Grounds, utility and research crews work on snow, ice, wet turf and banks where a van or a wheeled cart sinks or slides. They carry pumps, survey gear and test rigs there by hand. They need a radio-controlled, battery-driven tracked carrier with a plain flat deck, on which each crew fits its own equipment. It travels on a small trailer, bumps into kerbs and walls, and stands in rain, thrown snow and mud, though never under water.

A stop button on the vehicle must cut the drives whatever the electronics do, and loss of the radio link must stop it too. A dead vehicle must be free to push or tow. Crews service it with hand tools.

The maker is a small sheet-metal and machine shop. It has no budget for moulds or press tools, and two people do the assembly.

| Need | Target or limit |
|---|---|
| Yearly volume | 30 |
| Payload | 150 kg, standing in the middle of the deck |
| Deck | at least 0.9 x 1.3 m, no higher than 400 mm |
| Overall, for the trailer bed | within 1.3 x 1.9 m |
| Empty mass | at most 170 kg |
| Clearance under the belly, middle 400 mm | at least 110 mm |
| Mean ground pressure, loaded | at most 7 kPa |
| Supply and drive power | 48 V, 3.2 kW |
| Speed | at least 6 km/h |
| Slope, loaded | climb 15°, and hold there without power |
| Steering | turn on the spot, loaded |
| Running time, mixed work | 1.5 h |
| Works cost | at most €7,000 |

# The design

**What soft ground and slopes ask**

1. **Load cases.** I allow 150 kg for the vehicle, so it weighs 300 kg or 2,940 N loaded.
   - A 15° slope takes 2,940 x sin 15° = 760 N. With about 8% for rolling, that makes 1,000 N.
   - A stone under one roller may lift half the weight, 1,470 N.
   - A wall that stops 7 km/h in 40 mm gives 1.94² / (2 x 0.04) = 47 m/s². The battery is therefore held against 5 g lengthwise, and I take the same for upward jolts. Its 590 N bend the tray's lip to about 140 MPa, or the straps' feet to about 120, against 160 for 5052-H32.

2. **Belts.** Five roller axles at 295 mm put 1,180 mm of each belt on the ground. At 7 kPa that needs 2,940 / (2 x 1.18 x 7,000) = 178 mm of width. I take 220 mm, which gives 5.7 kPa. The belts are bought snowmobile tracks with one row of windows, 48 pitches of 70 mm. A belt of our own would need a mould. Even at €30,000 over a year's 60 belts, that adds €1,000 to a €7,000 vehicle.

**A wide deck over two belts**

3. **Layout.** A closed hull 534 mm wide hangs between the belts, and the deck covers both. A deck on the hull alone would miss the 0.9 m width. The height adds up from the ground: stud tips over the sprocket reach 323 mm, then come 15 mm of air, a 20 mm rib and 1.5 mm of sheet, which makes 360 mm.

4. **Hull material.** Aluminium would be lighter, but the mass limit leaves room for steel, which costs less and welds faster. Cost decides for S235 sheet and tube. The lids, which are lifted by hand, are 2 mm aluminium.

5. **Payload path.** Two solid 25 x 25 mm aluminium bars under each lid rest on stubs welded inside the hull, so the load reaches the frame without pressing on the gasket. If one bar takes all 1,500 N at mid-span, 1,500 x 422 / 4 over 2,604 mm³ is 61 MPa. In a 5 g jolt that both share, it is 5 x 61 / 2 = 152 MPa, and 6061-T6 yields at about 240. Tubes of 25 x 25 x 1.5 mm have only 1,042 mm³ and would see 380 MPa. The stubs reach 40 mm past the rim. The bars load them 33 mm past it, and bend them to about 123 MPa in the same jolt, against 235 for S235.

6. **Outer frames.** The outer axle ends sit in a bolted side frame that hangs from the deck wings. Half of one belt's load, 735 N, bends the two wing ribs to about 88 MPa where their gussets end. A stone under one outer roller puts 1,470 x 216 / 291 = 1,090 N on the frame. One rib alone would yield under that, so the stiff frame has to spread it over ribs and end tubes; this is to be tested. The end tubes have no gussets. Their share under an end roller must first be worked out, and their section raised if it passes 235 MPa. Cross tubes in line with the ribs carry the moment from wall to wall.

**Pull, and turning on the spot**

7. **Two motors.** One motor with steering clutches could not run the belts against each other, so it could not turn on the spot. Each belt gets a 1.6 kW, 3.2 N m brushless motor, a 10:1 planetary reducer and a 13:30 chain, 23.1:1 in all.
   - With 0.88 efficiency the sprocket gets 65 N m, or 730 N of pull at its 89 mm pitch radius. The peak is double.
   - 4,800 rpm gives 208 rpm at the sprocket. At 0.56 m a turn, that is 7.0 km/h.
   - The reducer sees 32 N m, and 64 at peak, against its 40 and 80.

8. **Why a chain.** A motor of 130 mm diameter in line with the sprocket shaft would reach down to 133 mm, below the hull floor's upper face at 137. The chain moves it back and up. It runs in the 43 mm between hull and belt. A chain can draw fingers in, so each has a fixed cover of 1.5 mm steel, held by four nuts. In a gap of 33 mm the pinions would end 3 mm short of the belts, with no room for a cover; at 43 mm the belt passes 8 mm from it. The hull wall reaches out behind the chain wheel and closes the back. The cover's rim stops 4 mm short of the wall, so that mud can fall out.

9. **Spot turn.** Skidding asks 0.7 x 2,940 x 1.18 / (4 x 0.84) = 720 N a belt, and with rolling about 840 N. At a friction of 1 it is about 1,150 N. Both exceed the rated pull and stay inside the peak, so loaded turns on grippy ground are short-time work.

10. **Drive shaft.** It is 30 mm C45. Between bearings 304 mm apart, the belt's 1,460 N and the chain's 1,710 N bend it with about 131 N m at peak. With 130 N m of torque that makes some 65 MPa, before the notch effect of the keyways. Deep-groove bearings would be strained by the welded frames' errors. Self-aligning 2205 bearings accept 1.5°, more than 7 mm over that span.

**Keeping the belts on their wheels**

11. **Sprockets.** Eight HDPE teeth push on the belt's steel clips. Aluminium sleeves take the bolts' clamping force, because plastic would creep under it.

12. **Rollers.** Each axle carries two nylon rollers, which run outside the belt's guide lugs. There is no springing; at this speed I accept the harder ride. One roller at 1,470 N bends the 15 mm axle to 278 MPa. Mild steel would yield, so it is tempered 42CrMo4. A guard on the first axle keeps stones out of the drive teeth, with about 3 mm of gap.

13. **Tension.** With the drive end leading, the pull runs round the idler, which sees 2 x 1,460 = 2,920 N at peak. Two M10 screws move its axle over 60 mm, and they also set the tracking. Two M12 nuts then clamp it.

**Power, stop and water**

14. **Supply.** A 48 V, 40 Ah pack feeds a 100 A fuse on its own post, an isolator, a contactor and a 60 A fuse for each motor controller. Main leads are 16 mm², and branch and phase leads 10 mm². The phase leads sag, so that the gearmotor can slide to tension its chain. Cables that pass the battery lie in two ducts; no cable enters the track bays.

15. **Stop.** One contact of the button feeds the contactor coil and both brakes. The other carries the controllers' enable line. On loss of the link, the control board switches off the same coils. Levers on the brakes release them for towing.

16. **Water.** Lids seal on foam. Fans draw through filters, baffles stand behind the outlets, and the floor has drains. The battery stands on bearers, 38 mm above the floor.

**Making 30 a year without moulds**

- Sheet: laser-cut and folded. The tub and the lid rim are welded tight; wings and side plates are stitched. Each chain cover is a flat face with a rolled strip welded round it.
- Frames: sawn square and oblong tube, powder coated after welding.
- Sprockets, rollers, hubs and housings: turned, with holes drilled in jigs. The sprockets' teeth are milled. Shafts and axles are turned, milled and ground. Rollers are bored after soaking, because nylon swells.
- Fan holders and radio box: printed in PETG.
- Bought: belts, chains, gearmotors, bearings, battery, controllers and switches.

**Assembly and service**

1. Weld and coat the hull, side frames and chain covers, then set the rivet nuts.
2. Fit inner bearing housings, gearmotors, drive shafts and chains; tension the chains from inside, then fit their covers.
3. Clamp the roller axles to the hull, and add the inner rollers.
4. Lay drive wheel and idler into the loose belt on the bench, and slide all three on together.
5. Add the outer rollers, side frames and outer housings, then tension the belts.
6. Fit fans, shelf, power panel, switches, battery and cables. Test the stop with the belts raised, then close the lids.

To change a belt, free the collars on both tension screws, then take out the screws and, under the rear lid, the idler's inner nut. Next take off the side frame: six M6 bolts plus the outer bearing and axle nuts. Pull the outer shaft bearing, take off the outer rollers and loosen the drive hub's set screw, which the side frame had covered. Belt and wheels then slide off together. To reach the chain, also slide the stone guard and the inner roller off the first axle, for the roller stands in the cover's way. Four nuts then free the chain cover, which comes off over the shaft.

**Check against the brief**

- Payload: met in the middle, with 30 MPa in each lid bar at rest and 152 MPa in a 5 g jolt, against a yield of about 240. Jolts are to be tested, and so are the 1.5 mm wings, which suit spread loads only.
- Deck: met, 1,120 x 1,500 mm at 360 mm. Screw heads and the aerial stand up to 13 mm above it, and the cable gland about 53 mm.
- Overall: met, 1,166 x 1,642 mm over axle ends and belts, with the tensioner fully out.
- Mass: the aim is 130 kg, but the pieces add up to nearer 156, against the limit of 170. That leaves 14 kg to spare, to be confirmed by weighing. The 156 kg are 6 kg more than the load cases allow, and add 2% to their forces.
- Belly: met, 132 mm under the screw heads. The axle lobes beside the belts hang to 80 mm.
- Ground pressure: met, 5.8 kPa as a mean at 306 kg.
- Supply and power: met, 48 V and 2 x 1.6 kW.
- Speed: met, 7.0 km/h at rated motor speed.
- Slope: met by drives and brakes; the studs' grip on ice is to be tested. Climbing takes 1,000 N against 1,460 N rated. The 5 N m brakes hold 5 x 23.1 / 0.089 = 1,300 N a belt against 760 N in all.
- Spot turn, loaded: met for short times only, with 840 to 1,150 N a belt against 730 rated and 1,460 at peak. How long the motors bear that heat isn't shown, and must be asked of their maker.
- Running time: 1.92 kWh allows a mean of 1.28 kW over 1.5 h; to be tested.
- Stop, loss of link and weather: to be tested.
- Towing: the levers free the brakes, but the front lid must come off to reach the levers. The drag of gears and motors is still to be measured.
- Kerbs and walls: not shown. The belts reach 11 mm past the bumper and 60 mm past the hull's other end, so they strike first. A stop at 47 m/s² puts 300 x 47 / 2 = 7,050 N on each drive shaft or idler axle, against 1,460 and 2,920 N from the pull. Shafts, bearings and frames must be worked out for that, or bumpers set ahead of the belts.
- Service: spanners, hex keys, a screwdriver, circlip pliers and a bearing puller should do; to be tried.
- Volume: met in the choice of processes; none needs a mould. The hours for two assemblers are yet to be reckoned.
- Cost: not costed, so €7,000 stays open until parts and hours are priced, before release. Bought belts and gearmotors, the steel hull and mould-free parts serve it.
- Known weak spots: a stone under one outer roller loads the wing ribs and end tubes hard, which stays open (see 6). A chain can be reached only with its belt and the first inner roller off, and whether snow packs inside the chain covers is to be tested.

design.py (build123d, millimetres) builds the pieces and their assembly, and ends with product, the parts list, where each made piece names the folder of its shop programs. Its other words: bodies: what moves as one, the first standing still; joins: how the copies of a body hold; joints: a tree, each at 0 in the pose drawn; stops: copies that meet at the end of a range; couples: gears, screws, belts and cables; rolls: how it runs on the floor; cables: drawn only; order: each copy with the way it comes from, and how far; show: about six seconds of the product at work; along: threaded on before the wire is fixed; carries: the load of its use; yearly: how many are made in a year; spec: the ratings, loads, sizes and flows of such a product; drives: what moves each axis; tools: tool points with their payload. Part 1 of 3:

FILE: design.py
"""Radio-controlled tracked platform: x across, y along from the drive end, z up."""
import functools
import math

from build123d import *


SIDES = (1, -1)  # right, left
UP = (Align.CENTER, Align.CENTER, Align.MIN)
DOWN = (Align.CENTER, Align.CENTER, Align.MAX)
CLEAR = {3: 3.4, 4: 4.5, 5: 5.5, 6: 6.6, 8: 9, 10: 11}  # ISO 273 medium clearance holes

# Deck and hull
deck_w = 1120
deck_l = 1500
deck_z = 360
hull_x = 267  # outer face of each hull wall
floor_z = 135  # underside of the hull
nose = 58  # 45 degree chamfer under each end
wall_t = 2.5
sheet_t = 2  # tub, side plates, lids and straps
wing_t = 1.5
tub_lip = 30
tube = 20
tube_wall = 1.2
heavy_wall = 1.5  # tubes that carry the side frames or the track's pull
tube_r = 2
rib_w, rib_wall = 30, 2  # the wing ribs carry the side frames
cross_h = 40  # a cross tube as wide as the ribs takes their moment from wall to wall
gusset_l = 30  # under each side wall of a rib, down to the cross tube's underside
floor_bearer_h = 30  # two tubes stiffen the belly and hold the battery off it
bumper_reach, bumper_z = 45, 240  # guards the switches, and takes a tow strap at its corners
bumper_lap = 30  # its arms lie along the hull walls, which take the pull
vent_hole = 3  # lets the air out of a tube that is welded shut
drain_hole = 5
lid_l = 500
lid_gap = 1
lid_r = 3
gasket_t = 8  # extra-soft foam, squeezed 37% at the screws
lid_stop = 5  # the lids stop on the tall heads of their rivet nuts
stiffener = (430, 20, 1.5)  # angle under the lids' edges: length, leg, wall
stiffener_x, stiffener_inset = 239, 20
lid_bearer = (436, 25)  # two solid square bars across each lid take the payload: length, side
lid_bearer_pitch = 160
lid_seat_l = 60  # stubs under the rim, on which the bearers' ends lie
rivet_nut_head = 1.5
rivet_nut_head_d = 13
rivet_nut_hole = 9.2  # 9 once coated
lid_end_y = 16
lid_end_pitch = 177
lid_side_ys = (125, 350, 530)
mid_y = deck_l / 2
inner_x = hull_x - wall_t
rail_x = inner_x - tube / 2
bumper_x = hull_x + tube / 2
seat_z = deck_z - sheet_t - lid_stop  # top of the rim that carries the lids
gasket_z = seat_z - (gasket_t - lid_stop) / 2
wing_z = deck_z - wing_t - tube / 2  # middle of the wing tubes

# Side frames
side_x = deck_w / 2 - sheet_t  # inner face of the side plate
frame_x = side_x - tube / 2
wing_x = side_x - tube - rivet_nut_head  # outer edge of the wing
post_l = 180
brace_drop, brace_angle = 40, 25
brace_run = brace_drop / math.tan(math.radians(brace_angle))
knee_mitre, foot_mitre = (90 - brace_angle) / 2, brace_angle / 2
frame_top = deck_z - tube / 2
knee_z = frame_top - post_l
frame_low = knee_z - brace_drop
frame_bolt_ys = [mid_y + 270 * (k - 2.5) for k in range(6)]
access_hole = 12  # the frame bolts go in through the rail's outer wall, and clamp its inner one
window_z = (150, 312)
window_front = 75  # top corner of the first window
window_lean = 30
window_web = 50
window_r = 25
lobe_r = 17  # round each roller axle
lobe_flank = 15
lug_l = 30

# End plate
vent_z = 278
vent_pair_x = 101
vent_pitch = 50
vent_size = 40
vent_r = 14
vent_slots = 7
slot_pitch = 6
slot_w = 3
fan_screw = (140, 46)  # pitch across and in height
spare_holes = (110, 32)
spare_d = 3.4
shelf_bolt_x = 219
shelf_bolt_zs = (249, 332)
spare_upper_z = 301
spare_upper_d = 5
spare_slot_z = 233
spare_slot = (10, 6)

# Track: a snowmobile belt with one row of windows
track_x = 420
track_w = 220
track_pitch = 70
track_links = 48
cord_depth = 2  # from the inner face to the pitch line
belt_t = 10
bead = (6, 2)  # width and height of the ridges along edges and windows
track_window = 50
bridge_l = 28
clip_t = 1.5
clip_w = 46
rib_h = 16
rib_foot = 18
rib_top = 7
stud_h = 12
stud_d = 3.5
stud_xs = (44, 63, 82, 101)
guide_x = 39  # inner guide lugs
guide_h = 16

# Track sprockets and their hubs
drive_y = 65
drive_z = 198
sprocket_teeth = 8
sprocket_w = 40  # over the teeth
web_t = 25
rim_w = 60  # the belt lies on the rim each side of the teeth
rim_bore = 156
sprocket_tip_r = 112
tooth_foot = 32
tooth_top = 14
tooth_root_r = 9
tooth_tip_r = 4
sprocket_hole = 28  # lightening holes
sprocket_hole_pcd = 124
hub_d = 56
hub_flange_d = 98
hub_flange_t = 8
hub_l = 72
idler_hub_l = 56
hub_pcd = 76
hub_bolts = 4
hub_sleeve_d = 14  # the bolts clamp these sleeves, and the sleeves drive the plastic
hub_sleeve_hole = hub_sleeve_d - 0.1
hub_ring = (94, 56.4, 3)  # keeps the sprocket on its sleeves: outside, bore, thickness
hub_screw_z = 64
pitch_r = sprocket_teeth * track_pitch / (2 * math.pi)
sprocket_root_r = pitch_r - cord_depth - 0.1
hub_x = track_x - sprocket_w / 2 - hub_flange_t

# Rollers: sealed 6202 bearings on fixed axles
roller_d = 120
roller_w = 30
roller_dish = 2
roller_dish_d = 96
roller_holes = 6
roller_hole = 24
roller_hole_pcd = 70
roller_offset = 63  # each side of the window row
roller_first_y = 140
roller_axles = 5
roller_pitch = 295  # the idler's teeth clear the last axle over the whole tension travel
axle_d = 14.96  # slides through the bearings
axle_hole = 10.6  # room for the coat and the welds' pull
axle_thread, axle_pitch = 10, 1.5
thread_runout = 2.6
axle_end = 19
axle_taper = (8, 3)  # lead-in for bearings and spacers: where it starts and ends, short of the side plate
axle_flats = (13, 12, 20)  # for a spanner: across, width, from the side plate
spacer_d = 20
spacer_bore = 16  # tube 20 x 2
B6202 = (15, 35, 11, 21.4)  # bore, outside, width, over the inner ring
B6204 = (20, 47, 14, 28.6)
B2205 = (25, 52, 18, 33.6)
roller_seat = B6202[1] - 0.1  # press fit, bored in nylon that has been soaked: it has swollen already, and only tightens as it dries
roller_shoulder, roller_waist = 29, 21.5  # the waist centres the spacer between the bearings
roller_sink = 0.5  # into the rubber, under load
roller_z = stud_h + rib_h + belt_t + roller_d / 2 - roller_sink
roller_ys = [roller_first_y + k * roller_pitch for k in range(roller_axles)]
roller_hub = roller_w - 2 * roller_dish
roller_xs = (track_x - roller_offset, track_x + roller_offset)
axle_l = side_x - hull_x  # its shoulder is clamped to the hull wall; the outer nut clamps the stack, however long that comes out
inner_spacer_l = roller_xs[0] - roller_hub / 2 - hull_x
middle_spacer_l = 2 * roller_offset - roller_hub
outer_spacer_l = side_x - roller_xs[1] - roller_hub / 2
bearing_spacer_l = roller_hub - 2 * B6202[2]
guard_section = [(10, -10), (10, 0), (13, 34), (11, 35), (-10, 8), (-10, -10)]  # x points at the sprocket
guard_bore = 15.5
guard_l = middle_spacer_l - 2 * bearing_spacer_l  # a bearing spacer at each end meets the inner ring alone, and keeps the guard off the rollers

# Drive shaft: sealed self-aligning 2205 bearings in round flanged housings; they bear 1.5 degrees of the welded frames' error
housing_flange_d = 92
housing_flange_t = 6
housing_d = 62
housing_h = 21
housing_spigot, housing_spigot_l = 58, 4
housing_hole = 58.4
housing_pcd = 77
housing_bolts = 4
housing_turn = -brace_angle  # its bolts straddle the brace
housing_seat = 14  # from the flange's face to the bearing's shoulder
housing_relief = (44, 3)
centre_hole = (2.3, 4)  # radius and depth of the 60 degree cone
journal_d = 25.01  # k5
shaft_d = 29.96
shaft_bore = 30
collar_d = 35
key_w, key_h, key_depth = 8, 7, 4  # DIN 6885 A
keyway_top = 3.3
short_key, wheel_key, long_key = 25, 32, 50
shaft_x = inner_x - housing_seat
shaft_float = 1  # end play at the outer housing; the first axle's spacers set the plates' distance beside it
shaft_l = deck_w / 2 + housing_seat - shaft_float - shaft_x

# Idler and tensioner
idler_axle_d = 19.96
idler_thread, idler_pitch = 12, 1.75
idler_seat = B6204[1] - 0.02  # N7
idler_waist = 40
idler_slot = 12.5
tension = (-45, 15)
tension_thread, tension_pitch, tension_l = 10, 1.5, 120  # their heads draw the axle back, and their collars push it forward
set_collar = (18, 8)  # outside and width; a hex key locks it, for there is no room for a spanner
set_collar_play, set_collar_screw = 0.2, 4
set_collar_y = deck_l - tube - set_collar_play - set_collar[1] / 2
set_collar_window = (10, 22)  # in the side plate, for the outer collar and its key
circlip_groove = (19, 1.3)  # DIN 471 20 x 1.2
circlip_t = 1.2
slot_cover = (70, 35, 26)  # ahead of the axle, behind it, height
idler_end = 25
idler_flat = 5  # from the axis; it keys the slot cover
idler_axle_l = side_x - hull_x

# Chain: ISO 606 10B-1
chain_x = 284
chain_pitch = 15.875
chain_links = 56
chain_roller = 10.16
chain_inside, chain_link_w, chain_w = 9.65, 13.28, 19.6
chain_pin = 5.08
chain_plate_h, chain_waist, chain_plate_t = 14.73, 11.8, 1.6
wheel_teeth = 30
pinion_teeth = 13
tooth_w = 9.1
chain_phase = -0.1
cover_x, cover_gap, cover_play = 300, 4, 8  # inside of the cover's face, its rim's distance from the wall, and the room round the chain
wheel_l = 35
wheel_span = (-tooth_w / 2, wheel_l - tooth_w / 2)
pinion_span = (-15, 13)  # its hub stays inboard of the track, whose top run may sag past it
wheel_hub_d, pinion_hub_d = 56, 47
wheel_screw_z, pinion_screw_z = 15, 8.5
wheel_holes = (6, 30, 94)  # count, diameter, circle
wheel_end_x = chain_x + wheel_span[1]

# Gearmotor and its plate
motor_z = 235
motor_plate = (166, 150)  # length and height
motor_plate_t = 6
motor_gasket_t = 3  # foam ring on the reducer's pilot, squeezed to 2 against the wall
motor_bolt_pitch = 120
motor_slide = (-2, 15)  # takes up 3.4% of the chain; the whole of it is more than two links need
motor_opening = 28
motor_rpm, motor_torque = 4800, 3.2
reducer_ratio = 10
efficiency = 0.88  # of reducer and chain together
reducer_d, reducer_l = 102, 64
reducer_pilot, reducer_pilot_h, reducer_pcd = 70, 4, 88
motor_pcd, reducer_flange_t = 115, 8
output_d = 25
motor_d, motor_fin_d, motor_l = 116, 130, 116
motor_fins = 24
stator_d, stator_bore, stator_l = 106, 62, 60
rotor_shaft_d = 14
motor_key = (20, 5, 5)  # DIN 6885 A
motor_key_depth, motor_key_z = 3, -48
brake_d, brake_l = 87, 38
lever_back, lever_l, lever_swing = 31, 85, 10  # the brake's hand release
motor_face_x = inner_x - motor_plate_t
motor_terminal_x = 120
motor_terminal_z = motor_z + motor_fin_d / 2 + 10

# Fans, controllers and the radio box
fan_size, fan_t, fan_bore, fan_hub = 40, 10, 37.4, 21
filter_t, filter_mat = 6, (37, 4.5)
holder = (154, 60, filter_t + fan_t + 3)
baffle = (110, 20)  # behind each pair of outlets, it turns spray down to the drains: width, depth
baffle_zs = (-35, 26, 48)  # hem, roof and top, from the middle of the grilles
baffle_screws = [(s * 35, 38) for s in SIDES]
shelf_t = 3
shelf_z = 226
shelf_l = 205
shelf_ear = 36
shelf_top = 344
shelf_skirt = 22
shelf_foot = 28
shelf_waist = (400, 70)  # behind its ears it is narrow enough to pass the lid seats: width, and from where
controller = (110, 150, 50)
controller_x, controller_y = 108, 122
controller_holes = (96, 136)
controller_base = 4
terminal_pitch = 20
box = (88, 150, 46)
box_y = 122
box_wall = 3
box_post = 9
box_gasket_t, box_gap = 3, 2  # the lid stops on the posts, so far above the rim
board = (70, 76, 1.6)
board_holes, board_hole = (60, 66), 3.2
board_y = 24  # from the middle of the box
board_z = 11
receiver = (45, 28, 16)
receiver_y = -48
notch = 5
rear_notches = {"supply": 3.5, "switches": 10.5, "brake": 24.5, "controller": 31.5}  # each side of the middle
fan_notches = (18, 27)
rear_notch_xs = [s * x for s in SIDES for x in rear_notches.values()]
front_notch_xs = [0] + [s * x for s in SIDES for x in fan_notches]
sockets = {"supply": (0, 31), "stop": (-16, 31), "contactor": (14, 31), "right controller": (26, 21), "left controller": (-26, 21),
           "right brake": (12, 21), "left brake": (-12, 21), "right fans": (17, -31), "left fans": (-17, -31), "receiver": (0, -31)}  # on the board

# Battery and power panel
battery = (260, 380, 140)
battery_y = mid_y + 10
pad_t, pad_gap = 10, 7  # a foam strip under each strap
tray_lip = 30
tray_window = (220, 180)
strap_w, strap_foot = 30, 26
strap_pitch = 240
panel = (380, 130, 20)
panel_y = 1200
panel_foot = 26
panel_bolt_pitch = 100
duct = (40, 340, 28)
duct_x = 228
duct_pilot = 2.3
switch_z = 278
stop_x, isolator_x, socket_x = 0, -205, 205
stop_hole, isolator_hole, socket_hole = 22.5, 22.5, 20.4
stop_notch = (3.4, 24.3)  # IEC 60947-5-1 keyway: width, and height over hole and keyway
isolator_pitch, isolator_flange = 54, 5
STUDS = {"Floor stud": (6, 16), "Housing stud": (6, 20), "Motor stud": (8, 25), "Cover stud": (6, 50)}  # weld screws: no head has to be held from the track bay
STUD_HEAD = {6: (14, 2.2), 8: (18, 3)}
stud_play, stud_hole = 0.2, 8  # in the sheet that it is welded to, and the hole of a carrier
floor_top = floor_z + sheet_t
bearer_top = floor_top + floor_bearer_h
battery_z = bearer_top + wing_t + pad_gap
panel_z = floor_top + panel[2]
strap_bolt_x = battery[0] / 2 + 1 + strap_foot - 9
panel_bolt_x = panel[0] / 2 + panel_foot - 10
panel_parts = {"fuse": (-165, 90), "contactor": (-95, 76), "blades": (-25, 68), "post": (35, 56), "converter": (125, 92)}  # x and pitch of the two screws

# On the deck
gland_at = (-112, 112)
gland_hole = 12.4
aerial_at = (0, 62)
aerial_hole = 12.4
transmitter_at = (82, 140)  # middle of its front face
transmitter = (190, 52, 186)
camera_at = (278, 250)
camera_turn = 20


# ---------------------------------------------------------------- paths of track and chain

def root(f, low, high):
    """Where the rising function f passes through zero."""
    for _ in range(50):
        mid = (low + high) / 2
        low, high = (low, mid) if f(mid) > 0 else (mid, high)
    return low


def polar(r, angle, centre=(0, 0)):
    return centre[0] + r * math.cos(math.radians(angle)), centre[1] + r * math.sin(math.radians(angle))


def wraps(idler):
    """The track's pitch line in (y, z): centre, radius, first and last angle on each wheel."""
    low_r = roller_d / 2 + cord_depth - roller_sink
    wheels = [((drive_y, drive_z), pitch_r), ((roller_ys[0], roller_z), low_r), ((roller_ys[-1], roller_z), low_r), ((idler, drive_z), pitch_r)]
    leave = [360 + math.degrees(math.atan2(b[1] - a[1], b[0] - a[0]) - math.acos((ra - rb) / math.dist(a, b))) for (a, ra), (b, rb) in zip(wheels, wheels[1:])]
    return [(c, r, start, end) for (c, r), start, end in zip(wheels, [90, *leave], [*leave, 450])]


def runs(idler):
    """Each wrap with its length and the length of the straight after it."""
    w = wraps(idler)
    return [(a, a[1] * math.radians(a[3] - a[2]), math.dist(polar(a[1], a[3], a[0]), polar(b[1], b[2], b[0]))) for a, b in zip(w, w[1:] + w[:1])]


idler_y = root(lambda y: sum(arc + line for _, arc, line in runs(y)) - track_links * track_pitch, roller_ys[-1] + 40, deck_l)


def ribs(side):
    """(y, z, outward angle) of each rib on the pitch line."""
    found = []
    for k in range(track_links):
        s = (pitch_r * math.radians(drive_angle[side] - 180 / sprocket_teeth - 90) + k * track_pitch) % (track_links * track_pitch)
        for (centre, r, start, end), arc, line in runs(idler_y):
            if s <= arc + line:
                angle = min(start + math.degrees(s / r), end)
                found.append((*polar(max(s - arc, 0), end + 90, polar(r, angle, centre)), angle))
                break
            s -= arc + line
    return found


wheel_r, pinion_r = (chain_pitch / 2 / math.sin(math.pi / n) for n in (wheel_teeth, pinion_teeth))


def chain_count(centres):
    lean = math.asin((wheel_r - pinion_r) / centres)
    return 2 * centres * math.cos(lean) / chain_pitch + wheel_teeth * (0.5 + lean / math.pi) + pinion_teeth * (0.5 - lean / math.pi)


chain_centres = root(lambda c: chain_count(c) - chain_links, 150, 400)
chain_rise = math.degrees(math.asin((motor_z - drive_z) / chain_centres))
motor_y = polar(chain_centres, chain_rise, (drive_y, drive_z))[0]


def chain_pins():
    """Clockwise from the top of the chain wheel, which turns about the origin; the pinion lies on +x."""
    lean = math.degrees(math.asin((wheel_r - pinion_r) / chain_centres))
    run, wrap = chain_centres * math.cos(math.radians(lean)) / chain_pitch, pinion_teeth * (0.5 - lean / 180)
    pinion, pins = (chain_centres, 0), []
    for k in [link + chain_phase for link in range(chain_links)]:
        if k < run:
            pins.append(polar(k * chain_pitch, -lean, polar(wheel_r, 90 - lean)))
        elif k < run + wrap:
            pins.append(polar(pinion_r, 90 - lean - (k - run) * 360 / pinion_teeth, pinion))
        elif k < 2 * run + wrap:
            pins.append(polar((k - run - wrap) * chain_pitch, 180 + lean, polar(pinion_r, lean - 90, pinion)))
        else:
            pins.append(polar(wheel_r, lean - 90 - (k - 2 * run - wrap) * 360 / wheel_teeth))
    return pins


wheel_angle = chain_rise + math.degrees(math.atan2(*min(chain_pins())[::-1]))
pinion_angle = chain_rise + math.degrees(math.atan2(max(chain_pins())[1], max(chain_pins())[0] - chain_centres))
drive_angle = {1: wheel_angle, -1: wheel_angle - 360 / wheel_teeth}
idler_angle = {s: max(ribs(s))[2] + 180 / sprocket_teeth for s in SIDES}


# ---------------------------------------------------------------- hole patterns

def grid(dx, dy, centre=(0, 0)):
    return [(centre[0] + i * dx / 2, centre[1] + j * dy / 2) for i in SIDES for j in SIDES]


def ring(pcd, count, start=0, centre=(0, 0)):
    return [polar(pcd / 2, start + k * 360 / count, centre) for k in range(count)]


housing_holes = ring(housing_pcd, housing_bolts, 45 + housing_turn, (drive_y, drive_z))
motor_holes = grid(motor_bolt_pitch, motor_bolt_pitch, (motor_y, motor_z))
cover_rs = [r + chain_plate_h / 2 + cover_play + wing_t for r in (wheel_r, pinion_r)]
cover_l = math.dist((drive_y, drive_z), (motor_y + motor_slide[1], motor_z))  # to the pinion at the end of its slide
cover_rise = math.degrees(math.asin((motor_z - drive_z) / cover_l))
cover_bolts = grid(60, 44, (135, 0))  # within the chain's loop, from the chain wheel's middle towards the pinion
cover_holes = [polar(math.hypot(x, y), cover_rise + math.degrees(math.atan2(y, x)), (drive_y, drive_z)) for x, y in cover_bolts]
lid_end_holes = [(k * lid_end_pitch, lid_end_y) for k in (-1, 0, 1)]
end_lid_holes = lid_end_holes + [(s * rail_x, y) for s in SIDES for y in lid_side_ys[:2]]
middle_lid_holes = grid(2 * rail_x, deck_l - 2 * lid_side_ys[2])
strap_holes = grid(2 * strap_bolt_x, strap_pitch, (0, battery_y))
panel_holes = grid(2 * panel_bolt_x, panel_bolt_pitch, (0, panel_y))
duct_holes = grid(2 * duct_x, strap_pitch, (0, battery_y))
baffle_holes = [(s * vent_pair_x + x, vent_z + z) for s in SIDES for x, z in baffle_screws]
cross_ys = (lid_l, deck_l - lid_l)
lid_bearer_ys = [(k + 0.5) * lid_l + e * lid_bearer_pitch / 2 for k in range(3) for e in (-1, 1)]
shelf_foot_holes = [(s * (shelf_waist[0] - shelf_ear) / 2, shelf_l + shelf_foot - 9) for s in SIDES]
drain_holes = [(s * (inner_x - tube), y) for s in SIDES for y in (nose + tube, battery_y, deck_l - nose - tube)]
isolator_holes = [(isolator_x + s * isolator_pitch / 2, switch_z) for s in SIDES]
panel_part_holes = [(x, s * pitch / 2) for x, pitch in panel_parts.values() for s in SIDES]
controller_bolts = [p for s in SIDES for p in grid(*controller_holes, (s * controller_x, controller_y))]
box_floor_holes = [(32, receiver_y), (-32, receiver_y), (0, board_y)]
box_posts = grid(box[0] - box_post, box[1] - box_post)
board_posts = grid(*board_holes, (0, board_y))


# ---------------------------------------------------------------- hull, deck and side frames

def bent(points, t, r):
    """Section of a bent sheet in XY: its outer face runs through the points, and the metal lies to the left."""
    outer = [Vector(p) for p in points]
    ways = [(b - a).normalized() for a, b in zip(outer, outer[1:])]
    lefts = [Vector(-w.Y, w.X) for w in ways]
    inner = [p + (a + b) * (t / (1 + a.dot(b))) for p, a, b in zip(outer, lefts[:1] + lefts, lefts + lefts[-1:])]
    with BuildSketch(mode=Mode.PRIVATE) as section:
        Polygon(*outer, *inner[::-1], align=None)
        for a, b, out, inside in zip(ways, ways[1:], outer[1:], inner[1:]):
            for corner, radius in zip((out, inside), (r + t, r) if a.cross(b).Z > 0 else (r, r + t)):
                fillet(section.vertices().sort_by_distance(corner)[0], radius)
    return section.sketch


def grille():
    """Upright slots in a square with round corners."""
    with BuildSketch(mode=Mode.PRIVATE) as slots:
        for k in range(vent_slots):
            x = (k - (vent_slots - 1) / 2) * slot_pitch
            into = max(abs(x) - (vent_size / 2 - vent_r), 0)
            with Locations((x, 0)):
                SlotOverall(vent_size - 2 * (vent_r - math.sqrt(vent_r ** 2 - into ** 2)), slot_w, rotation=90)
    return slots.sketch


tub_profile = [(tub_lip, seat_z), (0, seat_z), (0, floor_z + nose), (nose, floor_z), (deck_l - nose, floor_z), (deck_l, floor_z + nose), (deck_l, seat_z), (deck_l - tub_lip, seat_z)]
fan_xs = [s * vent_pair_x + k * vent_pitch / 2 for s in SIDES for k in SIDES]


def make_hull_tub():
    section, slots = bent(tub_profile, sheet_t, sheet_t), grille()
    with BuildPart() as tub:
        with BuildSketch(Plane.YZ):
            add(section)
        extrude(amount=inner_x, both=True)
        with BuildSketch(Plane.XZ):  # drive end
            with Locations(*[(x, vent_z) for x in fan_xs]):
                add(slots)
            for s in SIDES:
                with Locations(*grid(*fan_screw, (s * vent_pair_x, vent_z))):
                    Circle(CLEAR[5] / 2)
                with Locations(*grid(*spare_holes, (s * vent_pair_x, vent_z))):
                    Circle(spare_d / 2)
                with Locations(*[(s * shelf_bolt_x, z) for z in shelf_bolt_zs]):
                    Circle(CLEAR[8] / 2)
                with Locations((s * shelf_bolt_x, spare_upper_z)):
                    Circle(spare_upper_d / 2)
                with Locations((s * shelf_bolt_x, spare_slot_z)):
                    SlotOverall(*spare_slot, rotation=90)
        extrude(amount=-sheet_t, mode=Mode.SUBTRACT)
        with BuildSketch(Plane.XZ.offset(-deck_l)):  # far end: air outlets and switches
            with Locations(*[(x, vent_z) for x in fan_xs]):
                add(slots)
            for x, d in ((stop_x, stop_hole), (isolator_x, isolator_hole), (socket_x, socket_hole)):
                with Locations((x, switch_z)):
                    Circle(d / 2)
            with Locations((stop_x, switch_z)):
                Rectangle(stop_notch[0], stop_notch[1] - stop_hole / 2, align=(Align.CENTER, Align.MIN))
            with Locations(*isolator_holes):
                Circle(CLEAR[6] / 2)
            with Locations(*baffle_holes):
                Circle(CLEAR[5] / 2)
        extrude(amount=sheet_t, mode=Mode.SUBTRACT)
        with BuildSketch(Plane.XY.offset(seat_z)):
            with Locations(*lid_end_holes, *[(x, deck_l - y) for x, y in lid_end_holes]):
                Circle(rivet_nut_hole / 2)
        extrude(amount=-sheet_t, mode=Mode.SUBTRACT)
        with BuildSketch(Plane.XY.offset(floor_z)):
            with Locations(*drain_holes):
                Circle(drain_hole / 2)
            with Locations(*shelf_foot_holes):
                Circle(CLEAR[5] / 2)
            with Locations(*panel_holes):
                Circle((6 + stud_play) / 2)
        extrude(amount=sheet_t, mode=Mode.SUBTRACT)
    return tub.part


def axle_plate(top, knee, bottom, chamfer_run):
    """What hull wall and side plate share, in (y, z): the outline with a lobe for each roller axle, and the holes of all shafts."""
    tip = roller_z - lobe_r / math.sin(math.radians(lobe_flank))
    half = (bottom - tip) * math.tan(math.radians(lobe_flank))
    lobes = [p for y in roller_ys for p in ((y - half, bottom), (y, tip), (y + half, bottom))]
    with BuildSketch(mode=Mode.PRIVATE) as plate:
        Polygon((0, top), (0, knee), (chamfer_run, bottom), *lobes, (deck_l - chamfer_run, bottom), (deck_l, knee), (deck_l, top), align=None)
        fillet(plate.vertices().group_by(Axis.Y)[0], lobe_r)
        fillet([v for v in plate.vertices() if v.Y > bottom - 0.1], 2 * sheet_t)
        with Locations(*[(y, roller_z) for y in roller_ys]):
            Circle(axle_hole / 2, mode=Mode.SUBTRACT)
        with Locations((drive_y, drive_z)):
            Circle(housing_hole / 2, mode=Mode.SUBTRACT)
        with Locations(*housing_holes):
            Circle((6 + stud_play) / 2, mode=Mode.SUBTRACT)
        with Locations((idler_y + sum(tension) / 2, drive_z)):
            SlotCenterToCenter(tension[1] - tension[0] - (idler_slot - idler_thread), idler_slot, mode=Mode.SUBTRACT)
    return plate.sketch


def chain_outline(inset):
    """Outline of the chain cover: the chain wheel turns about the origin, and the pinion lies on +x."""
    big, small = (r - inset for r in cover_rs)
    lean = math.degrees(math.asin((big - small) / cover_l))
    round_wheel = [polar(big, a) for a in (90 - lean, 180, 270 + lean)]
    round_pinion = [polar(small, a, (cover_l, 0)) for a in (lean - 90, 0, 90 - lean)]
    with BuildSketch(mode=Mode.PRIVATE) as outline:
        with BuildLine():
            ThreePointArc(*round_wheel)
            Line(round_wheel[-1], round_pinion[0])
            ThreePointArc(*round_pinion)
            Line(round_pinion[-1], round_wheel[0])
        make_face()
    return outline.sketch


def make_hull_wall():
    plate = axle_plate(deck_z - wing_t, floor_z + nose, floor_z, nose)
    backing = chain_outline(0) - chain_outline(cover_rs[0] - housing_flange_d / 2)  # closes the chain cover where the chain stands out past the hull
    with BuildPart() as wall:
        with BuildSketch():
            add(plate)
            add(Pos(drive_y, drive_z) * Rot(0, 0, cover_rise) * backing)
            with Locations((motor_y + sum(motor_slide) / 2, motor_z)):
                SlotCenterToCenter(motor_slide[1] - motor_slide[0], motor_opening, mode=Mode.SUBTRACT)
            with Locations(*motor_holes):
                Circle((8 + stud_play) / 2, mode=Mode.SUBTRACT)
            with Locations(*cover_holes):
                Circle((6 + stud_play) / 2, mode=Mode.SUBTRACT)
        extrude(amount=wall_t)
    return wall.part


def make_side_plate():
    knee, corner = (tube / 2 * math.tan(math.radians(mitre)) for mitre in (knee_mitre, foot_mitre))
    plate = axle_plate(deck_z - tube_r, knee_z - knee, frame_low - tube / 2, tube / 2 + brace_run - corner)
    low, high = window_z
    foot = window_front + (high - low) * math.tan(math.radians(window_lean))
    starts = [(window_front, foot)] + [(y + window_web / 2,) * 2 for y in roller_ys[1:-1]]
    ends = [(y - window_web / 2,) * 2 for y in roller_ys[1:-1]] + [(deck_l - window_front, deck_l - foot)]
    with BuildSketch() as windows:
        for (a, b), (c, d) in zip(starts, ends):
            Polygon((a, high), (b, low), (d, low), (c, high), align=None)
        fillet(windows.vertices(), window_r)
    with BuildPart() as side:
        with BuildSketch():
            add(plate)
            add(windows.sketch, mode=Mode.SUBTRACT)
            with Locations(*[(y, wing_z) for y in frame_bolt_ys]):
                Circle(access_hole / 2, mode=Mode.SUBTRACT)
            with Locations((set_collar_y, drive_z)):
                RectangleRounded(*set_collar_window, 2, mode=Mode.SUBTRACT)
        extrude(amount=sheet_t)
    return side.part


def make_wing():
    with BuildPart() as wing:
        with BuildSketch():
            RectangleRounded(wing_x - inner_x, deck_l - 2 * tube_r, 1)
        extrude(amount=wing_t)
    return wing.part


def make_rib_gusset():
    depth, land = wing_z - tube / 2 - (seat_z - cross_h), 3
    with BuildPart() as gusset:
        with BuildSketch():
            Polygon((0, 0), (0, -depth), (land, -depth), (gusset_l, -land), (gusset_l, 0), align=None)
        extrude(amount=wall_t)
    return gusset.part


# Square and oblong tubes along x: length on the centre line, mitre at each end, holes as (place, way, diameter, depth).
ACROSS, INWARD = (0, 0, -1), (0, -1, 0)
vent = lambda length, depth=tube: [((length / 2, depth / 2, 0), INWARD, vent_hole, 2 * tube_wall)]
rail_holes = lambda start, ys: [((y - start, tube / 2, 0), INWARD, rivet_nut_hole, 2 * tube_wall) for y in ys]
middle_rail_y = lid_l + rib_w / 2
bottom_rail_l = deck_l - tube - 2 * brace_run
TUBES = {
    "hull rail": (lid_l - rib_w / 2 - tub_lip, 0, 0, rail_holes(tub_lip, lid_side_ys[:2])),
    "middle rail": (deck_l - 2 * middle_rail_y, 0, 0, rail_holes(middle_rail_y, (lid_side_ys[2], deck_l - lid_side_ys[2]))),
    "cross tube": (2 * inner_x, 0, 0, vent(2 * inner_x, cross_h)),
    "lid seat": (lid_seat_l, 0, 0, []),
    "floor bearer": (2 * inner_x, 0, 0, [((inner_x + s * x, floor_bearer_h / 2, 0), INWARD, d, 2 * tube_wall) for s in SIDES
                                         for x, d in ((strap_bolt_x, rivet_nut_hole), (duct_x, duct_pilot))]),
    "bumper": (2 * bumper_x, -45, 45, [((2 * tube, 0, -tube / 2), (0, 0, 1), vent_hole, 2 * tube_wall)]),
    "bumper arm": (bumper_lap + bumper_reach, 0, 45, []),
    "wing end tube": (wing_x - hull_x, 0, 0, vent(wing_x - hull_x)),
    "wing rib": (wing_x - tube - hull_x, 0, 0, vent(wing_x - tube - hull_x)),
    "wing rail": (deck_l - 2 * tube, 0, 0, rail_holes(tube, frame_bolt_ys)),
    "tension lug": (lug_l, 0, 0, [((lug_l / 2, tube / 2, 0), INWARD, CLEAR[10], tube)]),
    "top rail": (deck_l - tube, -45, 45, [((y - tube / 2, wing_z - frame_top, tube / 2), ACROSS, d, depth) for y in frame_bolt_ys
                                          for d, depth in ((CLEAR[6], tube), (access_hole, 2 * tube_wall))]),
    "drive post": (post_l, -knee_mitre, 45, []),
    "idler post": (post_l, -45, knee_mitre, [((frame_top - drive_z, tube / 2, 0), INWARD, CLEAR[10], tube)]),
    "brace": (math.hypot(brace_run, brace_drop), -knee_mitre, foot_mitre, []),
    "bottom rail": (bottom_rail_l, -foot_mitre, foot_mitre, [((x, tube / 2, 0), INWARD, drain_hole, 2 * tube_wall) for x in (tube, bottom_rail_l - tube)]),
}


def section_of(name):
    """Along y, along z, wall and corner radius."""
    oblong = {"cross tube": (cross_h, rib_w, heavy_wall, tube_r), "floor bearer": (floor_bearer_h, tube, heavy_wall, tube_r), "wing rib": (tube, rib_w, rib_wall, rib_wall + 1)}
    return oblong.get(name, (tube, tube, heavy_wall if name in ("wing end tube", "tension lug", "bumper", "bumper arm") else tube_wall, tube_r))


def square_tube(name):
    (length, start, end, holes), (w, h, wall, r) = TUBES[name], section_of(name)
    a, b = (w * math.tan(math.radians(mitre)) for mitre in (start, end))
    with BuildPart() as part:
        with BuildSketch(Plane.YZ.offset(-tube)):
            RectangleRounded(w, h, r)
            RectangleRounded(w - 2 * wall, h - 2 * wall, r - wall, mode=Mode.SUBTRACT)
        extrude(amount=length + 2 * tube)
        with BuildSketch():
            Polygon((-a, -w), (length - b, -w), (length + b, w), (a, w), align=None)
        extrude(amount=h, both=True, mode=Mode.INTERSECT)
        for at, way, d, depth in holes:
            with Locations(Plane(at, z_dir=way)):
                Cylinder(d / 2, depth, align=UP, mode=Mode.SUBTRACT)
    return part.part


def make_hull_rail():
    return square_tube("hull rail")


def make_cross_tube():
    return square_tube("cross tube")


def make_middle_rail():
    return square_tube("middle rail")


def make_lid_seat():
    return square_tube("lid seat")


def make_floor_bearer():
    return square_tube("floor bearer")


def make_bumper():
    return square_tube("bumper")


def make_bumper_arm():
    return square_tube("bumper arm")


def make_wing_end_tube():
    return square_tube("wing end tube")


def make_wing_rib():
    return square_tube("wing rib")


def make_wing_rail():
    return square_tube("wing rail")


def make_tension_lug():
    return square_tube("tension lug")


def make_top_rail():
    return square_tube("top rail")


def make_drive_post():
    return square_tube("drive post")


def make_idler_post():
    return square_tube("idler post")


def make_brace():
    return square_tube("brace")


def make_bottom_rail():
    return square_tube("bottom rail")


lid_w = 2 * (inner_x - lid_gap)
end_lid_span = (2 * sheet_t, lid_l - lid_gap / 2)
middle_lid_span = (-(deck_l - 2 * lid_l - lid_gap) / 2, (deck_l - 2 * lid_l - lid_gap) / 2)


def lid(span, holes, fittings=()):
    with BuildPart() as part:
        with BuildSketch():
            with Locations((0, sum(span) / 2)):
                RectangleRounded(lid_w, span[1] - span[0], lid_r)
            with Locations(*holes):
                Circle(CLEAR[6] / 2, mode=Mode.SUBTRACT)
            for at, d in fittings:
                with Locations(at):
                    Circle(d / 2, mode=Mode.SUBTRACT)
        extrude(amount=sheet_t)
    return part.part


def make_front_lid():
    return lid(end_lid_span, end_lid_holes, ((gland_at, gland_hole), (aerial_at, aerial_hole)))


def make_middle_lid():
    return lid(middle_lid_span, middle_lid_holes)


def make_rear_lid():
    return lid(end_lid_span, end_lid_holes)


def make_lid_stiffener():  # keeps a lid's edge flat on its gasket
    length, leg, wall = stiffener
    with BuildPart() as angle:
        with BuildSketch():
            Polygon((0, 0), (leg, 0), (leg, wall), (wall, wall), (wall, leg), (0, leg), align=None)
        extrude(amount=length / 2, both=True)
    return angle.part


def make_lid_bearer():
    length, side = lid_bearer
    with BuildPart() as bearer:
        with BuildSketch():
            Rectangle(side, side)
        extrude(amount=length / 2, both=True)
    return bearer.part


def lid_gasket(span, opening, holes):
    with BuildPart() as part:
        with BuildSketch():
            with Locations((0, sum(span) / 2)):
                RectangleRounded(lid_w, span[1] - span[0], lid_r)
            with Locations((0, sum(opening) / 2)):
                RectangleRounded(2 * (inner_x - tube), opening[1] - opening[0], lid_r, mode=Mode.SUBTRACT)
            with Locations(*holes):
                Circle(rivet_nut_head_d / 2, mode=Mode.SUBTRACT)
        extrude(amount=gasket_t)
    return part.part


def make_end_gasket():
    return lid_gasket(end_lid_span, (tub_lip, lid_l - rib_w / 2), end_lid_holes)


def make_middle_gasket():
    return lid_gasket(middle_lid_span, (middle_rail_y - mid_y, mid_y - middle_rail_y), middle_lid_holes)


# ---------------------------------------------------------------- running gear

def revolved(profile):
    """A round body about z from its half section, (radius, z) at each corner."""
    with BuildPart(mode=Mode.PRIVATE) as part:
        with BuildSketch(Plane.XZ):
            Polygon(*profile, align=None)
        revolve(axis=Axis.Z)
    return part.part


def broken(corners):
    """A half section whose corners (radius, z, chamfer) are cut off by their chamfer."""
    points = []
    for before, (r, z, *cut), after in zip(corners[-1:] + corners, corners, corners[1:] + corners[:1]):
        for other in (before, after) if cut else ():
            share = cut[0] / math.dist(other[:2], (r, z))
            points.append((r + (other[0] - r) * share, z + (other[1] - z) * share))
        points += [] if cut else [(r, z)]
    return points


rim_step = (rim_w - sprocket_w) / 2
rim_section = broken([(hub_d / 2, 0, 0.5), (rim_bore / 2, 0), (rim_bore / 2, -rim_step), (sprocket_root_r, -rim_step, 1), (sprocket_root_r, sprocket_w + rim_step, 1),
                      (rim_bore / 2, sprocket_w + rim_step), (rim_bore / 2, web_t), (hub_d / 2, web_t, 0.5)])


def centred(section):
    """The section of a solid shaft with a centre hole in each end."""
    (_, low), *outside, (_, high) = section
    r, depth = centre_hole
    return [(0, low + depth), (r, low), *outside, (r, high), (0, high - depth)]


def sprocket_teeth_outline():
    foot = math.sqrt(sprocket_root_r ** 2 - (tooth_foot / 2) ** 2)
    inside = 4  # the flanks run on into the rim
    spread = inside * (tooth_foot - tooth_top) / 2 / (sprocket_tip_r - foot)
    with BuildSketch(mode=Mode.PRIVATE) as outline:
        Circle(sprocket_root_r)
        with PolarLocations(0, sprocket_teeth):
            Polygon((foot - inside, -tooth_foot / 2 - spread), (sprocket_tip_r, -tooth_top / 2), (sprocket_tip_r, tooth_top / 2), (foot - inside, tooth_foot / 2 + spread), align=None)
        tips, roots = ([v for v in outline.vertices() if abs(math.hypot(v.X, v.Y) - r) < 1] for r in (sprocket_tip_r, sprocket_root_r))
        fillet(tips, tooth_tip_r)
        fillet([outline.vertices().sort_by_distance(Vector(v))[0] for v in roots], tooth_root_r)
    return outline.sketch


def make_track_sprocket():
    teeth = sprocket_teeth_outline()
    with BuildPart() as sprocket:
        with BuildSketch():
            add(teeth)
            Circle(rim_bore / 2, mode=Mode.SUBTRACT)
        extrude(amount=sprocket_w)
        add(revolved(rim_section))
        with Locations((0, 0, web_t)):
            with PolarLocations(hub_pcd / 2, hub_bolts, 180 / hub_bolts):
                Hole(hub_sleeve_hole / 2)
            with PolarLocations(sprocket_hole_pcd / 2, sprocket_teeth):
                Hole(sprocket_hole / 2)
    return sprocket.part


def make_hub_ring():
    outside, bore, t = hub_ring
    with BuildPart() as part:
        with BuildSketch():
            Circle(outside / 2)
            Circle(bore / 2, mode=Mode.SUBTRACT)
            with PolarLocations(hub_pcd / 2, hub_bolts, 180 / hub_bolts):
                Circle(CLEAR[8] / 2, mode=Mode.SUBTRACT)
        extrude(amount=t)
    return part.part


def hub_outside(length):
    spigot = hub_d / 2 - 0.1
    return [(hub_flange_d / 2, 0, 0.5), (hub_flange_d / 2, hub_flange_t, 0.5), (spigot, hub_flange_t), (spigot, length, 1)]


drive_hub_section = broken([(shaft_bore / 2, 0, 0.5), *hub_outside(hub_l), (shaft_bore / 2, hub_l, 0.5)])
idler_hub_section = broken([(idler_seat / 2, 0, 0.5), *hub_outside(idler_hub_l), (idler_seat / 2, idler_hub_l, 0.5), (idler_seat / 2, idler_hub_l - B6204[2]),
                            (idler_waist / 2, idler_hub_l - B6204[2]), (idler_waist / 2, B6204[2]), (idler_seat / 2, B6204[2])])


def make_drive_hub():
    with BuildPart() as hub:
        add(revolved(drive_hub_section))
        with PolarLocations(hub_pcd / 2, hub_bolts, 180 / hub_bolts):
            Cylinder(CLEAR[8] / 2, hub_flange_t, align=UP, mode=Mode.SUBTRACT)
        Box(shaft_bore / 2 + keyway_top, key_w, hub_l, align=(Align.MIN, Align.CENTER, Align.MIN), mode=Mode.SUBTRACT)
        with Locations(Plane.YZ.offset(shaft_bore / 2) * Pos(0, hub_screw_z)):
            Cylinder(6 / 2, hub_d / 2, align=UP, mode=Mode.SUBTRACT)  # M6 set screw on the key
    return hub.part


def make_idler_hub():
    with BuildPart() as hub:
        add(revolved(idler_hub_section))
        with PolarLocations(hub_pcd / 2, hub_bolts, 180 / hub_bolts):
            Cylinder(CLEAR[8] / 2, hub_flange_t, align=UP, mode=Mode.SUBTRACT)
    return hub.part


collar_span = (wheel_end_x - shaft_x, hub_x - shaft_x)
shaft_section = centred(broken([(0, 0), (journal_d / 2, 0, 1), (journal_d / 2, B2205[2]), (shaft_d / 2, B2205[2], 0.5), (shaft_d / 2, collar_span[0]),
                                (collar_d / 2, collar_span[0], 0.5), (collar_d / 2, collar_span[1], 0.5), (shaft_d / 2, collar_span[1]),
                                (shaft_d / 2, shaft_l - B2205[2], 0.5), (journal_d / 2, shaft_l - B2205[2]), (journal_d / 2, shaft_l, 1), (0, shaft_l)]))
shaft_keys = ((collar_span[0] - wheel_l / 2, wheel_key), (collar_span[1] + hub_l - 2 - long_key / 2, long_key))  # middle and length


def make_drive_shaft():
    with BuildPart() as shaft:
        add(revolved(shaft_section))
        with BuildSketch(Plane.YZ.offset(shaft_bore / 2 - key_depth)):
            for z, length in shaft_keys:
                with Locations((0, z)):
                    SlotOverall(length, key_w, rotation=90)
        extrude(amount=key_h, mode=Mode.SUBTRACT)
    return shaft.part


housing_section = broken([(B2205[1] / 2, -housing_spigot_l, 0.5), (housing_spigot / 2, -housing_spigot_l, 0.5), (housing_spigot / 2, 0), (housing_flange_d / 2, 0, 0.5),
                          (housing_flange_d / 2, housing_flange_t, 1.5), (housing_d / 2, housing_flange_t), (housing_d / 2, housing_h, 3), (0, housing_h),
                          (0, housing_seat + housing_relief[1]), (housing_relief[0] / 2, housing_seat + housing_relief[1]),
                          (housing_relief[0] / 2, housing_seat), (B2205[1] / 2, housing_seat)])


def make_bearing_housing():
    with BuildPart() as housing:
        add(revolved(housing_section))
        with PolarLocations(housing_pcd / 2, housing_bolts, 45):
            Cylinder(CLEAR[6] / 2, housing_flange_t, align=UP, mode=Mode.SUBTRACT)
    return housing.part


roller_half = [(roller_d / 2, roller_w / 2, 2), (roller_dish_d / 2 + roller_dish, roller_w / 2), (roller_dish_d / 2, roller_hub / 2),
               (roller_seat / 2, roller_hub / 2, 0.5), (roller_seat / 2, bearing_spacer_l / 2), (roller_shoulder / 2, bearing_spacer_l / 2),
               (roller_shoulder / 2, bearing_spacer_l / 4), (roller_waist / 2, bearing_spacer_l / 4)]
roller_section = broken(roller_half + [(r, -z, *cut) for r, z, *cut in roller_half[::-1]])


def make_roller():
    with BuildPart() as roller:
        add(revolved(roller_section))
        with PolarLocations(roller_hole_pcd / 2, roller_holes):
            Cylinder(roller_hole / 2, roller_w, mode=Mode.SUBTRACT)
    return roller.part


roller_axle_section = broken([(0, -axle_end), (axle_thread / 2, -axle_end, 1.2), (axle_thread / 2, 0), (axle_d / 2, 0, 0.3), (axle_d / 2, axle_l - axle_taper[0]),
                              (axle_thread / 2, axle_l - axle_taper[1]), (axle_thread / 2, axle_l + axle_end, 2), (0, axle_l + axle_end)])


def make_roller_axle():
    across, width, back = axle_flats
    with BuildPart() as axle:
        add(revolved(roller_axle_section))
        with Locations((0, 0, axle_l - back)):
            with GridLocations(across + axle_d, 0, 2, 1):
                Box(axle_d, axle_d, width, mode=Mode.SUBTRACT)
    return axle.part


idler_axle_section = centred(broken([(0, -idler_end), (idler_thread / 2, -idler_end, 1.2), (idler_thread / 2, 0), (idler_axle_d / 2, 0, 0.3), (idler_axle_d / 2, idler_axle_l, 0.3),
                                     (idler_thread / 2, idler_axle_l), (idler_thread / 2, idler_axle_l + idler_end, 1.2), (0, idler_axle_l + idler_end)]))
idler_grooves = (hub_x - hull_x - circlip_groove[1], hub_x - hull_x + idler_hub_l)
idler_cross_holes = (tube / 2, idler_axle_l - tube / 2)


def make_idler_axle():
    with BuildPart() as axle:
        add(revolved(idler_axle_section))
        with BuildSketch(*[Plane.XY.offset(z) for z in idler_grooves]):
            Circle(idler_axle_d)
            Circle(circlip_groove[0] / 2, mode=Mode.SUBTRACT)
        extrude(amount=circlip_groove[1], mode=Mode.SUBTRACT)
        with Locations((idler_flat, 0, -wall_t)):
            Box(idler_thread, idler_thread, idler_end, align=(Align.MIN, Align.CENTER, Align.MAX), mode=Mode.SUBTRACT)
        with Locations(*[Plane.YZ * Pos(0, z) for z in idler_cross_holes]):
            Cylinder(tension_thread / 2, 2 * idler_axle_d, mode=Mode.SUBTRACT)  # M10 for the tension screws
    return axle.part


def spacer_section(length, bore=spacer_bore, d=spacer_d):
    return broken([(bore / 2, 0), (d / 2, 0, 0.3), (d / 2, length, 0.3), (bore / 2, length)])


def spacer(*sizes):
    with BuildPart() as part:
        add(revolved(spacer_section(*sizes)))
    return part.part


def make_hub_sleeve():
    return spacer(web_t, CLEAR[8], hub_sleeve_d)


def make_stone_guard():
    with BuildPart() as guard:
        with BuildSketch():
            Polygon(*guard_section, align=None)
            Circle(guard_bore / 2, mode=Mode.SUBTRACT)
        extrude(amount=guard_l)
    return guard.part


def make_inner_spacer():
    return spacer(inner_spacer_l)


def make_middle_spacer():
    return spacer(middle_spacer_l)


def make_outer_spacer():
    return spacer(outer_spacer_l)


def make_bearing_spacer():
    return spacer(bearing_spacer_l)


def make_slot_cover():  # keeps mud out of the idler's slot in the hull
    ahead, behind, height = slot_cover
    with BuildPart() as cover:
        with BuildSketch():
            with Locations(((behind - ahead) / 2, 0)):
                SlotOverall(ahead + behind, height)
            Circle(idler_slot / 2, mode=Mode.SUBTRACT)
            with Locations((idler_flat + 0.2, 0)):
                Rectangle(3, idler_slot, align=(Align.MIN, Align.CENTER))
        extrude(amount=sheet_t)
    return cover.part


cover_depth = cover_x + wing_t - hull_x - cover_gap


def make_chain_cover():
    """A flat face with a rolled rim welded round it; z = 0 is the rim's free edge, which clears the stud heads on the wall."""
    outside, hollow = chain_outline(0), chain_outline(wing_t)
    with BuildPart() as cover:
        with BuildSketch():
            add(outside)
        extrude(amount=cover_depth)
        with BuildSketch():
            add(hollow)
        extrude(amount=cover_depth - wing_t, mode=Mode.SUBTRACT)
        Cylinder(wheel_hub_d / 2 + 2, cover_depth, align=UP, mode=Mode.SUBTRACT)
        with Locations(*cover_bolts):
            Cylinder(CLEAR[6] / 2, cover_depth, align=UP, mode=Mode.SUBTRACT)
    return cover.part


def make_cover_spacer():
    return spacer(cover_x - hull_x, CLEAR[6], 12)


countersink_d = 13.9  # for ISO 10642 M6, whose head then lies under the face


def make_motor_plate():
    with BuildPart() as plate:
        with BuildSketch():
            with Locations((-sum(motor_slide) / 2, 0)):
                RectangleRounded(*motor_plate, (motor_plate[1] - motor_bolt_pitch) / 2)
                with GridLocations(motor_bolt_pitch, motor_bolt_pitch, 2, 2):
                    SlotCenterToCenter(motor_slide[1] - motor_slide[0], CLEAR[8], mode=Mode.SUBTRACT)
            Circle(reducer_pilot / 2 + 0.2, mode=Mode.SUBTRACT)
        extrude(amount=motor_plate_t)
        with Locations((0, 0, motor_plate_t)):
            with PolarLocations(reducer_pcd / 2, 4):
                CounterSinkHole(CLEAR[6] / 2, countersink_d / 2, counter_sink_angle=90)
    return plate.part


def make_motor_gasket():
    with BuildPart() as gasket:
        with BuildSketch():
            Circle(reducer_pilot / 2 - 0.5)
            Circle(motor_opening / 2, mode=Mode.SUBTRACT)
        extrude(amount=motor_gasket_t)
    return gasket.part


# ---------------------------------------------------------------- carriers of the electrics

def make_fan_holder():
    """Traps two fans, each behind its filter, against the end plate; z = 0 lies on the plate."""
    with BuildPart() as part:
        with BuildSketch():
            RectangleRounded(*holder[:2], 6)
            with GridLocations(*fan_screw, 2, 2):
                Circle(CLEAR[5] / 2, mode=Mode.SUBTRACT)
            with GridLocations(vent_pitch, 0, 2, 1):
                Circle(fan_bore / 2, mode=Mode.SUBTRACT)
            with GridLocations(*spare_holes, 2, 2):
                Circle(spare_d / 2, mode=Mode.SUBTRACT)
        extrude(amount=holder[2])
        with BuildSketch():
            with GridLocations(vent_pitch, 0, 2, 1):
                RectangleRounded(fan_size + 0.6, fan_size + 0.6, 2)
                with Locations((0, holder[1] / 2 - 5)):
                    Rectangle(4, 12)  # for the leads
        extrude(amount=filter_t + fan_t, mode=Mode.SUBTRACT)
    return part.part


baffle_profile = [(-baffle[1], baffle_zs[0]), (-baffle[1], baffle_zs[1]), (0, baffle_zs[1]), (0, baffle_zs[2])]


def make_outlet_baffle():
    section = bent(baffle_profile, wing_t, wing_t)
    with BuildPart() as part:
        with BuildSketch(Plane.YZ):
            add(section)
        extrude(amount=baffle[0] / 2, both=True)
        with BuildSketch(Plane.XZ):
            with Locations(*baffle_screws):
                Circle(CLEAR[5] / 2)
        extrude(amount=wing_t, mode=Mode.SUBTRACT)
    return part.part


shelf_w = 2 * shelf_bolt_x + shelf_ear
shelf_profile = [(sheet_t, shelf_top), (sheet_t, shelf_z - shelf_t), (shelf_l, shelf_z - shelf_t), (shelf_l, floor_top), (shelf_l + shelf_foot, floor_top)]
shelf_front = 25  # between the ears the shelf stands back from the fans


def make_controller_shelf():
    section = bent(shelf_profile, shelf_t, shelf_t)
    with BuildPart() as shelf:
        with BuildSketch(Plane.YZ):
            add(section)
        extrude(amount=shelf_w / 2, both=True)
        with BuildSketch(Plane.XY.offset(shelf_z - shelf_t)):
            RectangleRounded(shelf_w - 2 * shelf_ear, 2 * shelf_front, 5)
        extrude(amount=shelf_top, mode=Mode.SUBTRACT)
        with BuildSketch():
            with Locations(*[(s * (shelf_waist[0] / 2 + shelf_ear), shelf_waist[1] + shelf_l / 2) for s in SIDES]):
                RectangleRounded(2 * shelf_ear, shelf_l, 5)
        extrude(amount=shelf_top, mode=Mode.SUBTRACT)
        with BuildSketch(Plane.XZ.offset(-shelf_l)):  # leaves a skirt and two legs
            with Locations((0, floor_top)):
                RectangleRounded(shelf_waist[0] - 2 * shelf_ear, 2 * (shelf_z - shelf_t - shelf_skirt - floor_top), 5)
        extrude(amount=-shelf_foot, mode=Mode.SUBTRACT)
        with Locations(*[(x, y, floor_top) for x, y in shelf_foot_holes]):
            Cylinder(CLEAR[5] / 2, shelf_t, align=UP, mode=Mode.SUBTRACT)
        with BuildSketch(Plane.XY.offset(shelf_z)):
            with Locations(*controller_bolts, *[(x, box_y + y) for x, y in box_floor_holes]):
                Circle(CLEAR[5] / 2)
        extrude(amount=-shelf_t, mode=Mode.SUBTRACT)
        with BuildSketch(Plane.XZ.offset(-sheet_t)):
            with Locations(*[(s * shelf_bolt_x, z) for s in SIDES for z in shelf_bolt_zs]):
                Circle(CLEAR[8] / 2)
        extrude(amount=-shelf_t, mode=Mode.SUBTRACT)
    return shelf.part


def make_radio_box():
    with BuildPart() as part:
        with BuildSketch():
            RectangleRounded(*box[:2], box_post / 2)
        extrude(amount=box[2])
        with BuildSketch(Plane.XY.offset(box_wall)):
            Rectangle(box[0] - 2 * box_wall, box[1] - 2 * box_wall)
            with Locations(*box_posts):
                RectangleRounded(box_post, box_post, 2, mode=Mode.SUBTRACT)
        extrude(amount=box[2], mode=Mode.SUBTRACT)
        with BuildSketch(Plane.XY.offset(box[2])):
            with Locations(*box_posts):
                Circle(box_post / 2 - 0.5)
        extrude(amount=box_gap)
        with Locations(*board_posts):
            Cylinder(3.5, board_z, align=UP)
        with Locations(*[(x, y, board_z) for x, y in board_posts]):
            Hole(1.15, board_z - 1)  # pilots for 2.9 tapping screws
        with Locations(*[(x, y, box[2] + box_gap) for x, y in box_posts]):
            Hole(1.15, 10)
        with Locations(*[(x, y, box_wall) for x, y in box_floor_holes]):
            Hole(CLEAR[5] / 2, box_wall)
        for s, xs in ((1, rear_notch_xs), (-1, front_notch_xs)):
            with BuildSketch(Plane.XZ.offset(-s * box[1] / 2)):
                with Locations(*[(x, box[2]) for x in xs]):
                    SlotOverall(2 * notch, notch, rotation=90)  # the lid shuts the cables in, bedded in neutral silicone
            extrude(amount=s * box_wall, mode=Mode.SUBTRACT)
    return part.part


def make_radio_box_lid():
    with BuildPart() as part:
        with BuildSketch():
            RectangleRounded(*box[:2], box_post / 2)
            with Locations(*box_posts):
                Circle(CLEAR[3] / 2, mode=Mode.SUBTRACT)
        extrude(amount=sheet_t)
    return part.part


def make_radio_box_gasket():
    with BuildPart() as part:
        with BuildSketch():
            Rectangle(*box[:2])
            with GridLocations(*box[:2], 2, 2):
                RectangleRounded(2 * box_post - 1, 2 * box_post - 1, box_post / 2 - 0.5, mode=Mode.SUBTRACT)
        extrude(amount=box_gasket_t)
    return part.part


def make_interface_board():
    with BuildPart() as part:
        with BuildSketch():
            Rectangle(*board[:2])
            with GridLocations(*board_holes, 2, 2):
                Circle(board_hole / 2, mode=Mode.SUBTRACT)
        extrude(amount=board[2])
    return part.part


tray_w = 2 * (strap_bolt_x + 10)
tray_half = battery[1] / 2 + 2 + wing_t
tray_profile = [(-tray_half, tray_lip), (-tray_half, 0), (tray_half, 0), (tray_half, tray_lip)]

def make_battery_tray():
    section = bent(tray_profile, wing_t, wing_t)
    with BuildPart() as tray:
        with BuildSketch(Plane.YZ):
            add(section)
        extrude(amount=tray_w / 2, both=True)
        with GridLocations(2 * strap_bolt_x, strap_pitch, 2, 2):
            Cylinder(rivet_nut_head_d / 2 + 0.5, wing_t, align=UP, mode=Mode.SUBTRACT)
        with BuildSketch():
            RectangleRounded(*tray_window, 20)
        extrude(amount=wing_t, mode=Mode.SUBTRACT)
    return tray.part


def make_battery_pad():
    with BuildPart() as pad:
        with BuildSketch():
            RectangleRounded(battery[0] - 10, strap_w, 5)
        extrude(amount=pad_t)
    return pad.part


def hat_profile(half, height, foot, t):
    """A bridge whose inside is 2 x half wide and height high, standing on two feet."""
    return [(-half - foot, 0), (-half, 0), (-half, height), (half, height), (half, 0), (half + foot, 0)]


strap_profile = hat_profile(battery[0] / 2 + 1, battery[2] + pad_gap, strap_foot, sheet_t)
panel_profile = hat_profile(panel[0] / 2, panel[2] - sheet_t, panel_foot, sheet_t)


def hat(profile, width, holes):
    section = bent(profile, sheet_t, sheet_t)
    with BuildPart() as part:
        with BuildSketch(Plane.XZ):
            add(section)
        extrude(amount=width / 2, both=True)
        for at, d in holes:
            with Locations(at):
                Cylinder(d / 2, 2 * profile[2][1], align=UP, mode=Mode.SUBTRACT)
    return part.part


def make_battery_strap():
    return hat(strap_profile, strap_w, [((s * strap_bolt_x, 0), stud_hole) for s in SIDES])


def make_power_panel():
    return hat(panel_profile, panel[1], [(p, stud_hole) for p in grid(2 * panel_bolt_x, panel_bolt_pitch)] + [(p, CLEAR[5]) for p in panel_part_holes])


# ---------------------------------------------------------------- bought: tracks and chains

belt_top = belt_t - cord_depth  # heights on a rib count from the pitch line
rib_tip = belt_top + rib_h


def track_outline(offset):
    with BuildSketch(mode=Mode.PRIVATE) as outline:
        with BuildLine():
            arcs = [[polar(r + offset, a, centre) for a in (start, (start + end) / 2, end)] for centre, r, start, end in wraps(idler_y)]
            for arc, following in zip(arcs, arcs[1:] + arcs[:1]):
                ThreePointArc(*arc)
                Line(arc[-1], following[0])
        make_face()
    return outline.sketch


def rib_places(side):
    """x across the track, z outward."""
    return [Plane((0, y, z), (1, 0, 0), (0, *polar(1, angle))).location for y, z, angle in ribs(side)]


@functools.cache
def track_rib():
    """One pitch of the tread: the rib, the bridge between two windows, and two guide lugs inside."""
    edge, bar, shoulder = track_w / 2 - 1, track_window / 2 + bead[0] + 1, rib_tip - 7
    with BuildPart(mode=Mode.PRIVATE) as rib:
        with BuildSketch(Plane.XZ):
            with BuildLine():
                Polyline((-edge, shoulder), (-edge, belt_top - 4), (edge, belt_top - 4), (edge, shoulder))
                Polyline((-bar - 3, shoulder), (-bar, rib_tip - 3), (bar, rib_tip - 3), (bar + 3, shoulder))
                for s in SIDES:
                    ThreePointArc((s * edge, shoulder), (s * (edge + bar + 3) / 2, rib_tip), (s * (bar + 3), shoulder))
            make_face()
        extrude(amount=rib_foot, both=True)
        with BuildSketch(Plane.YZ):
            Polygon((-rib_foot / 2, belt_top - 4), (rib_foot / 2, belt_top - 4), (rib_top / 2, rib_tip + 1), (-rib_top / 2, rib_tip + 1), align=None)
        extrude(amount=track_w, both=True, mode=Mode.INTERSECT)
        with BuildSketch(Plane.YZ):
            with Locations((0, belt_t / 2 - cord_depth)):
                RectangleRounded(bridge_l, belt_t - 2 * clip_t, 2)
        extrude(amount=track_window / 2 + 2, both=True)
        with Locations(*[(s * x, 0, belt_top + 4) for s in SIDES for x in stud_xs]):
            Cylinder(stud_d / 2, rib_h, align=UP, mode=Mode.SUBTRACT)
        for s in SIDES:
            for z, size in ((0, (17.4, 28)), (-cord_depth - guide_h, (15, 12))):
                with BuildSketch(Plane.XY.offset(z)):
                    with Locations((s * guide_x, 0)):
                        Rectangle(*size)
            loft(ruled=True)
    return rib.part


def make_track_belt(side):
    inside = track_outline(-cord_depth)
    band, ridge, rib = track_outline(belt_top) - inside, track_outline(belt_top + bead[1]) - inside, track_rib()
    with BuildPart() as belt:
        for s in SIDES:
            for section, start, width in ((band, track_window / 2, (track_w - track_window) / 2), (ridge, track_window / 2, bead[0]), (ridge, track_w / 2 - bead[0], bead[0])):
                extrude(Plane.YZ.offset(s * start) * section, amount=width, dir=(s, 0, 0))
        with Locations(*rib_places(side)):
            add(rib)
    return belt.part
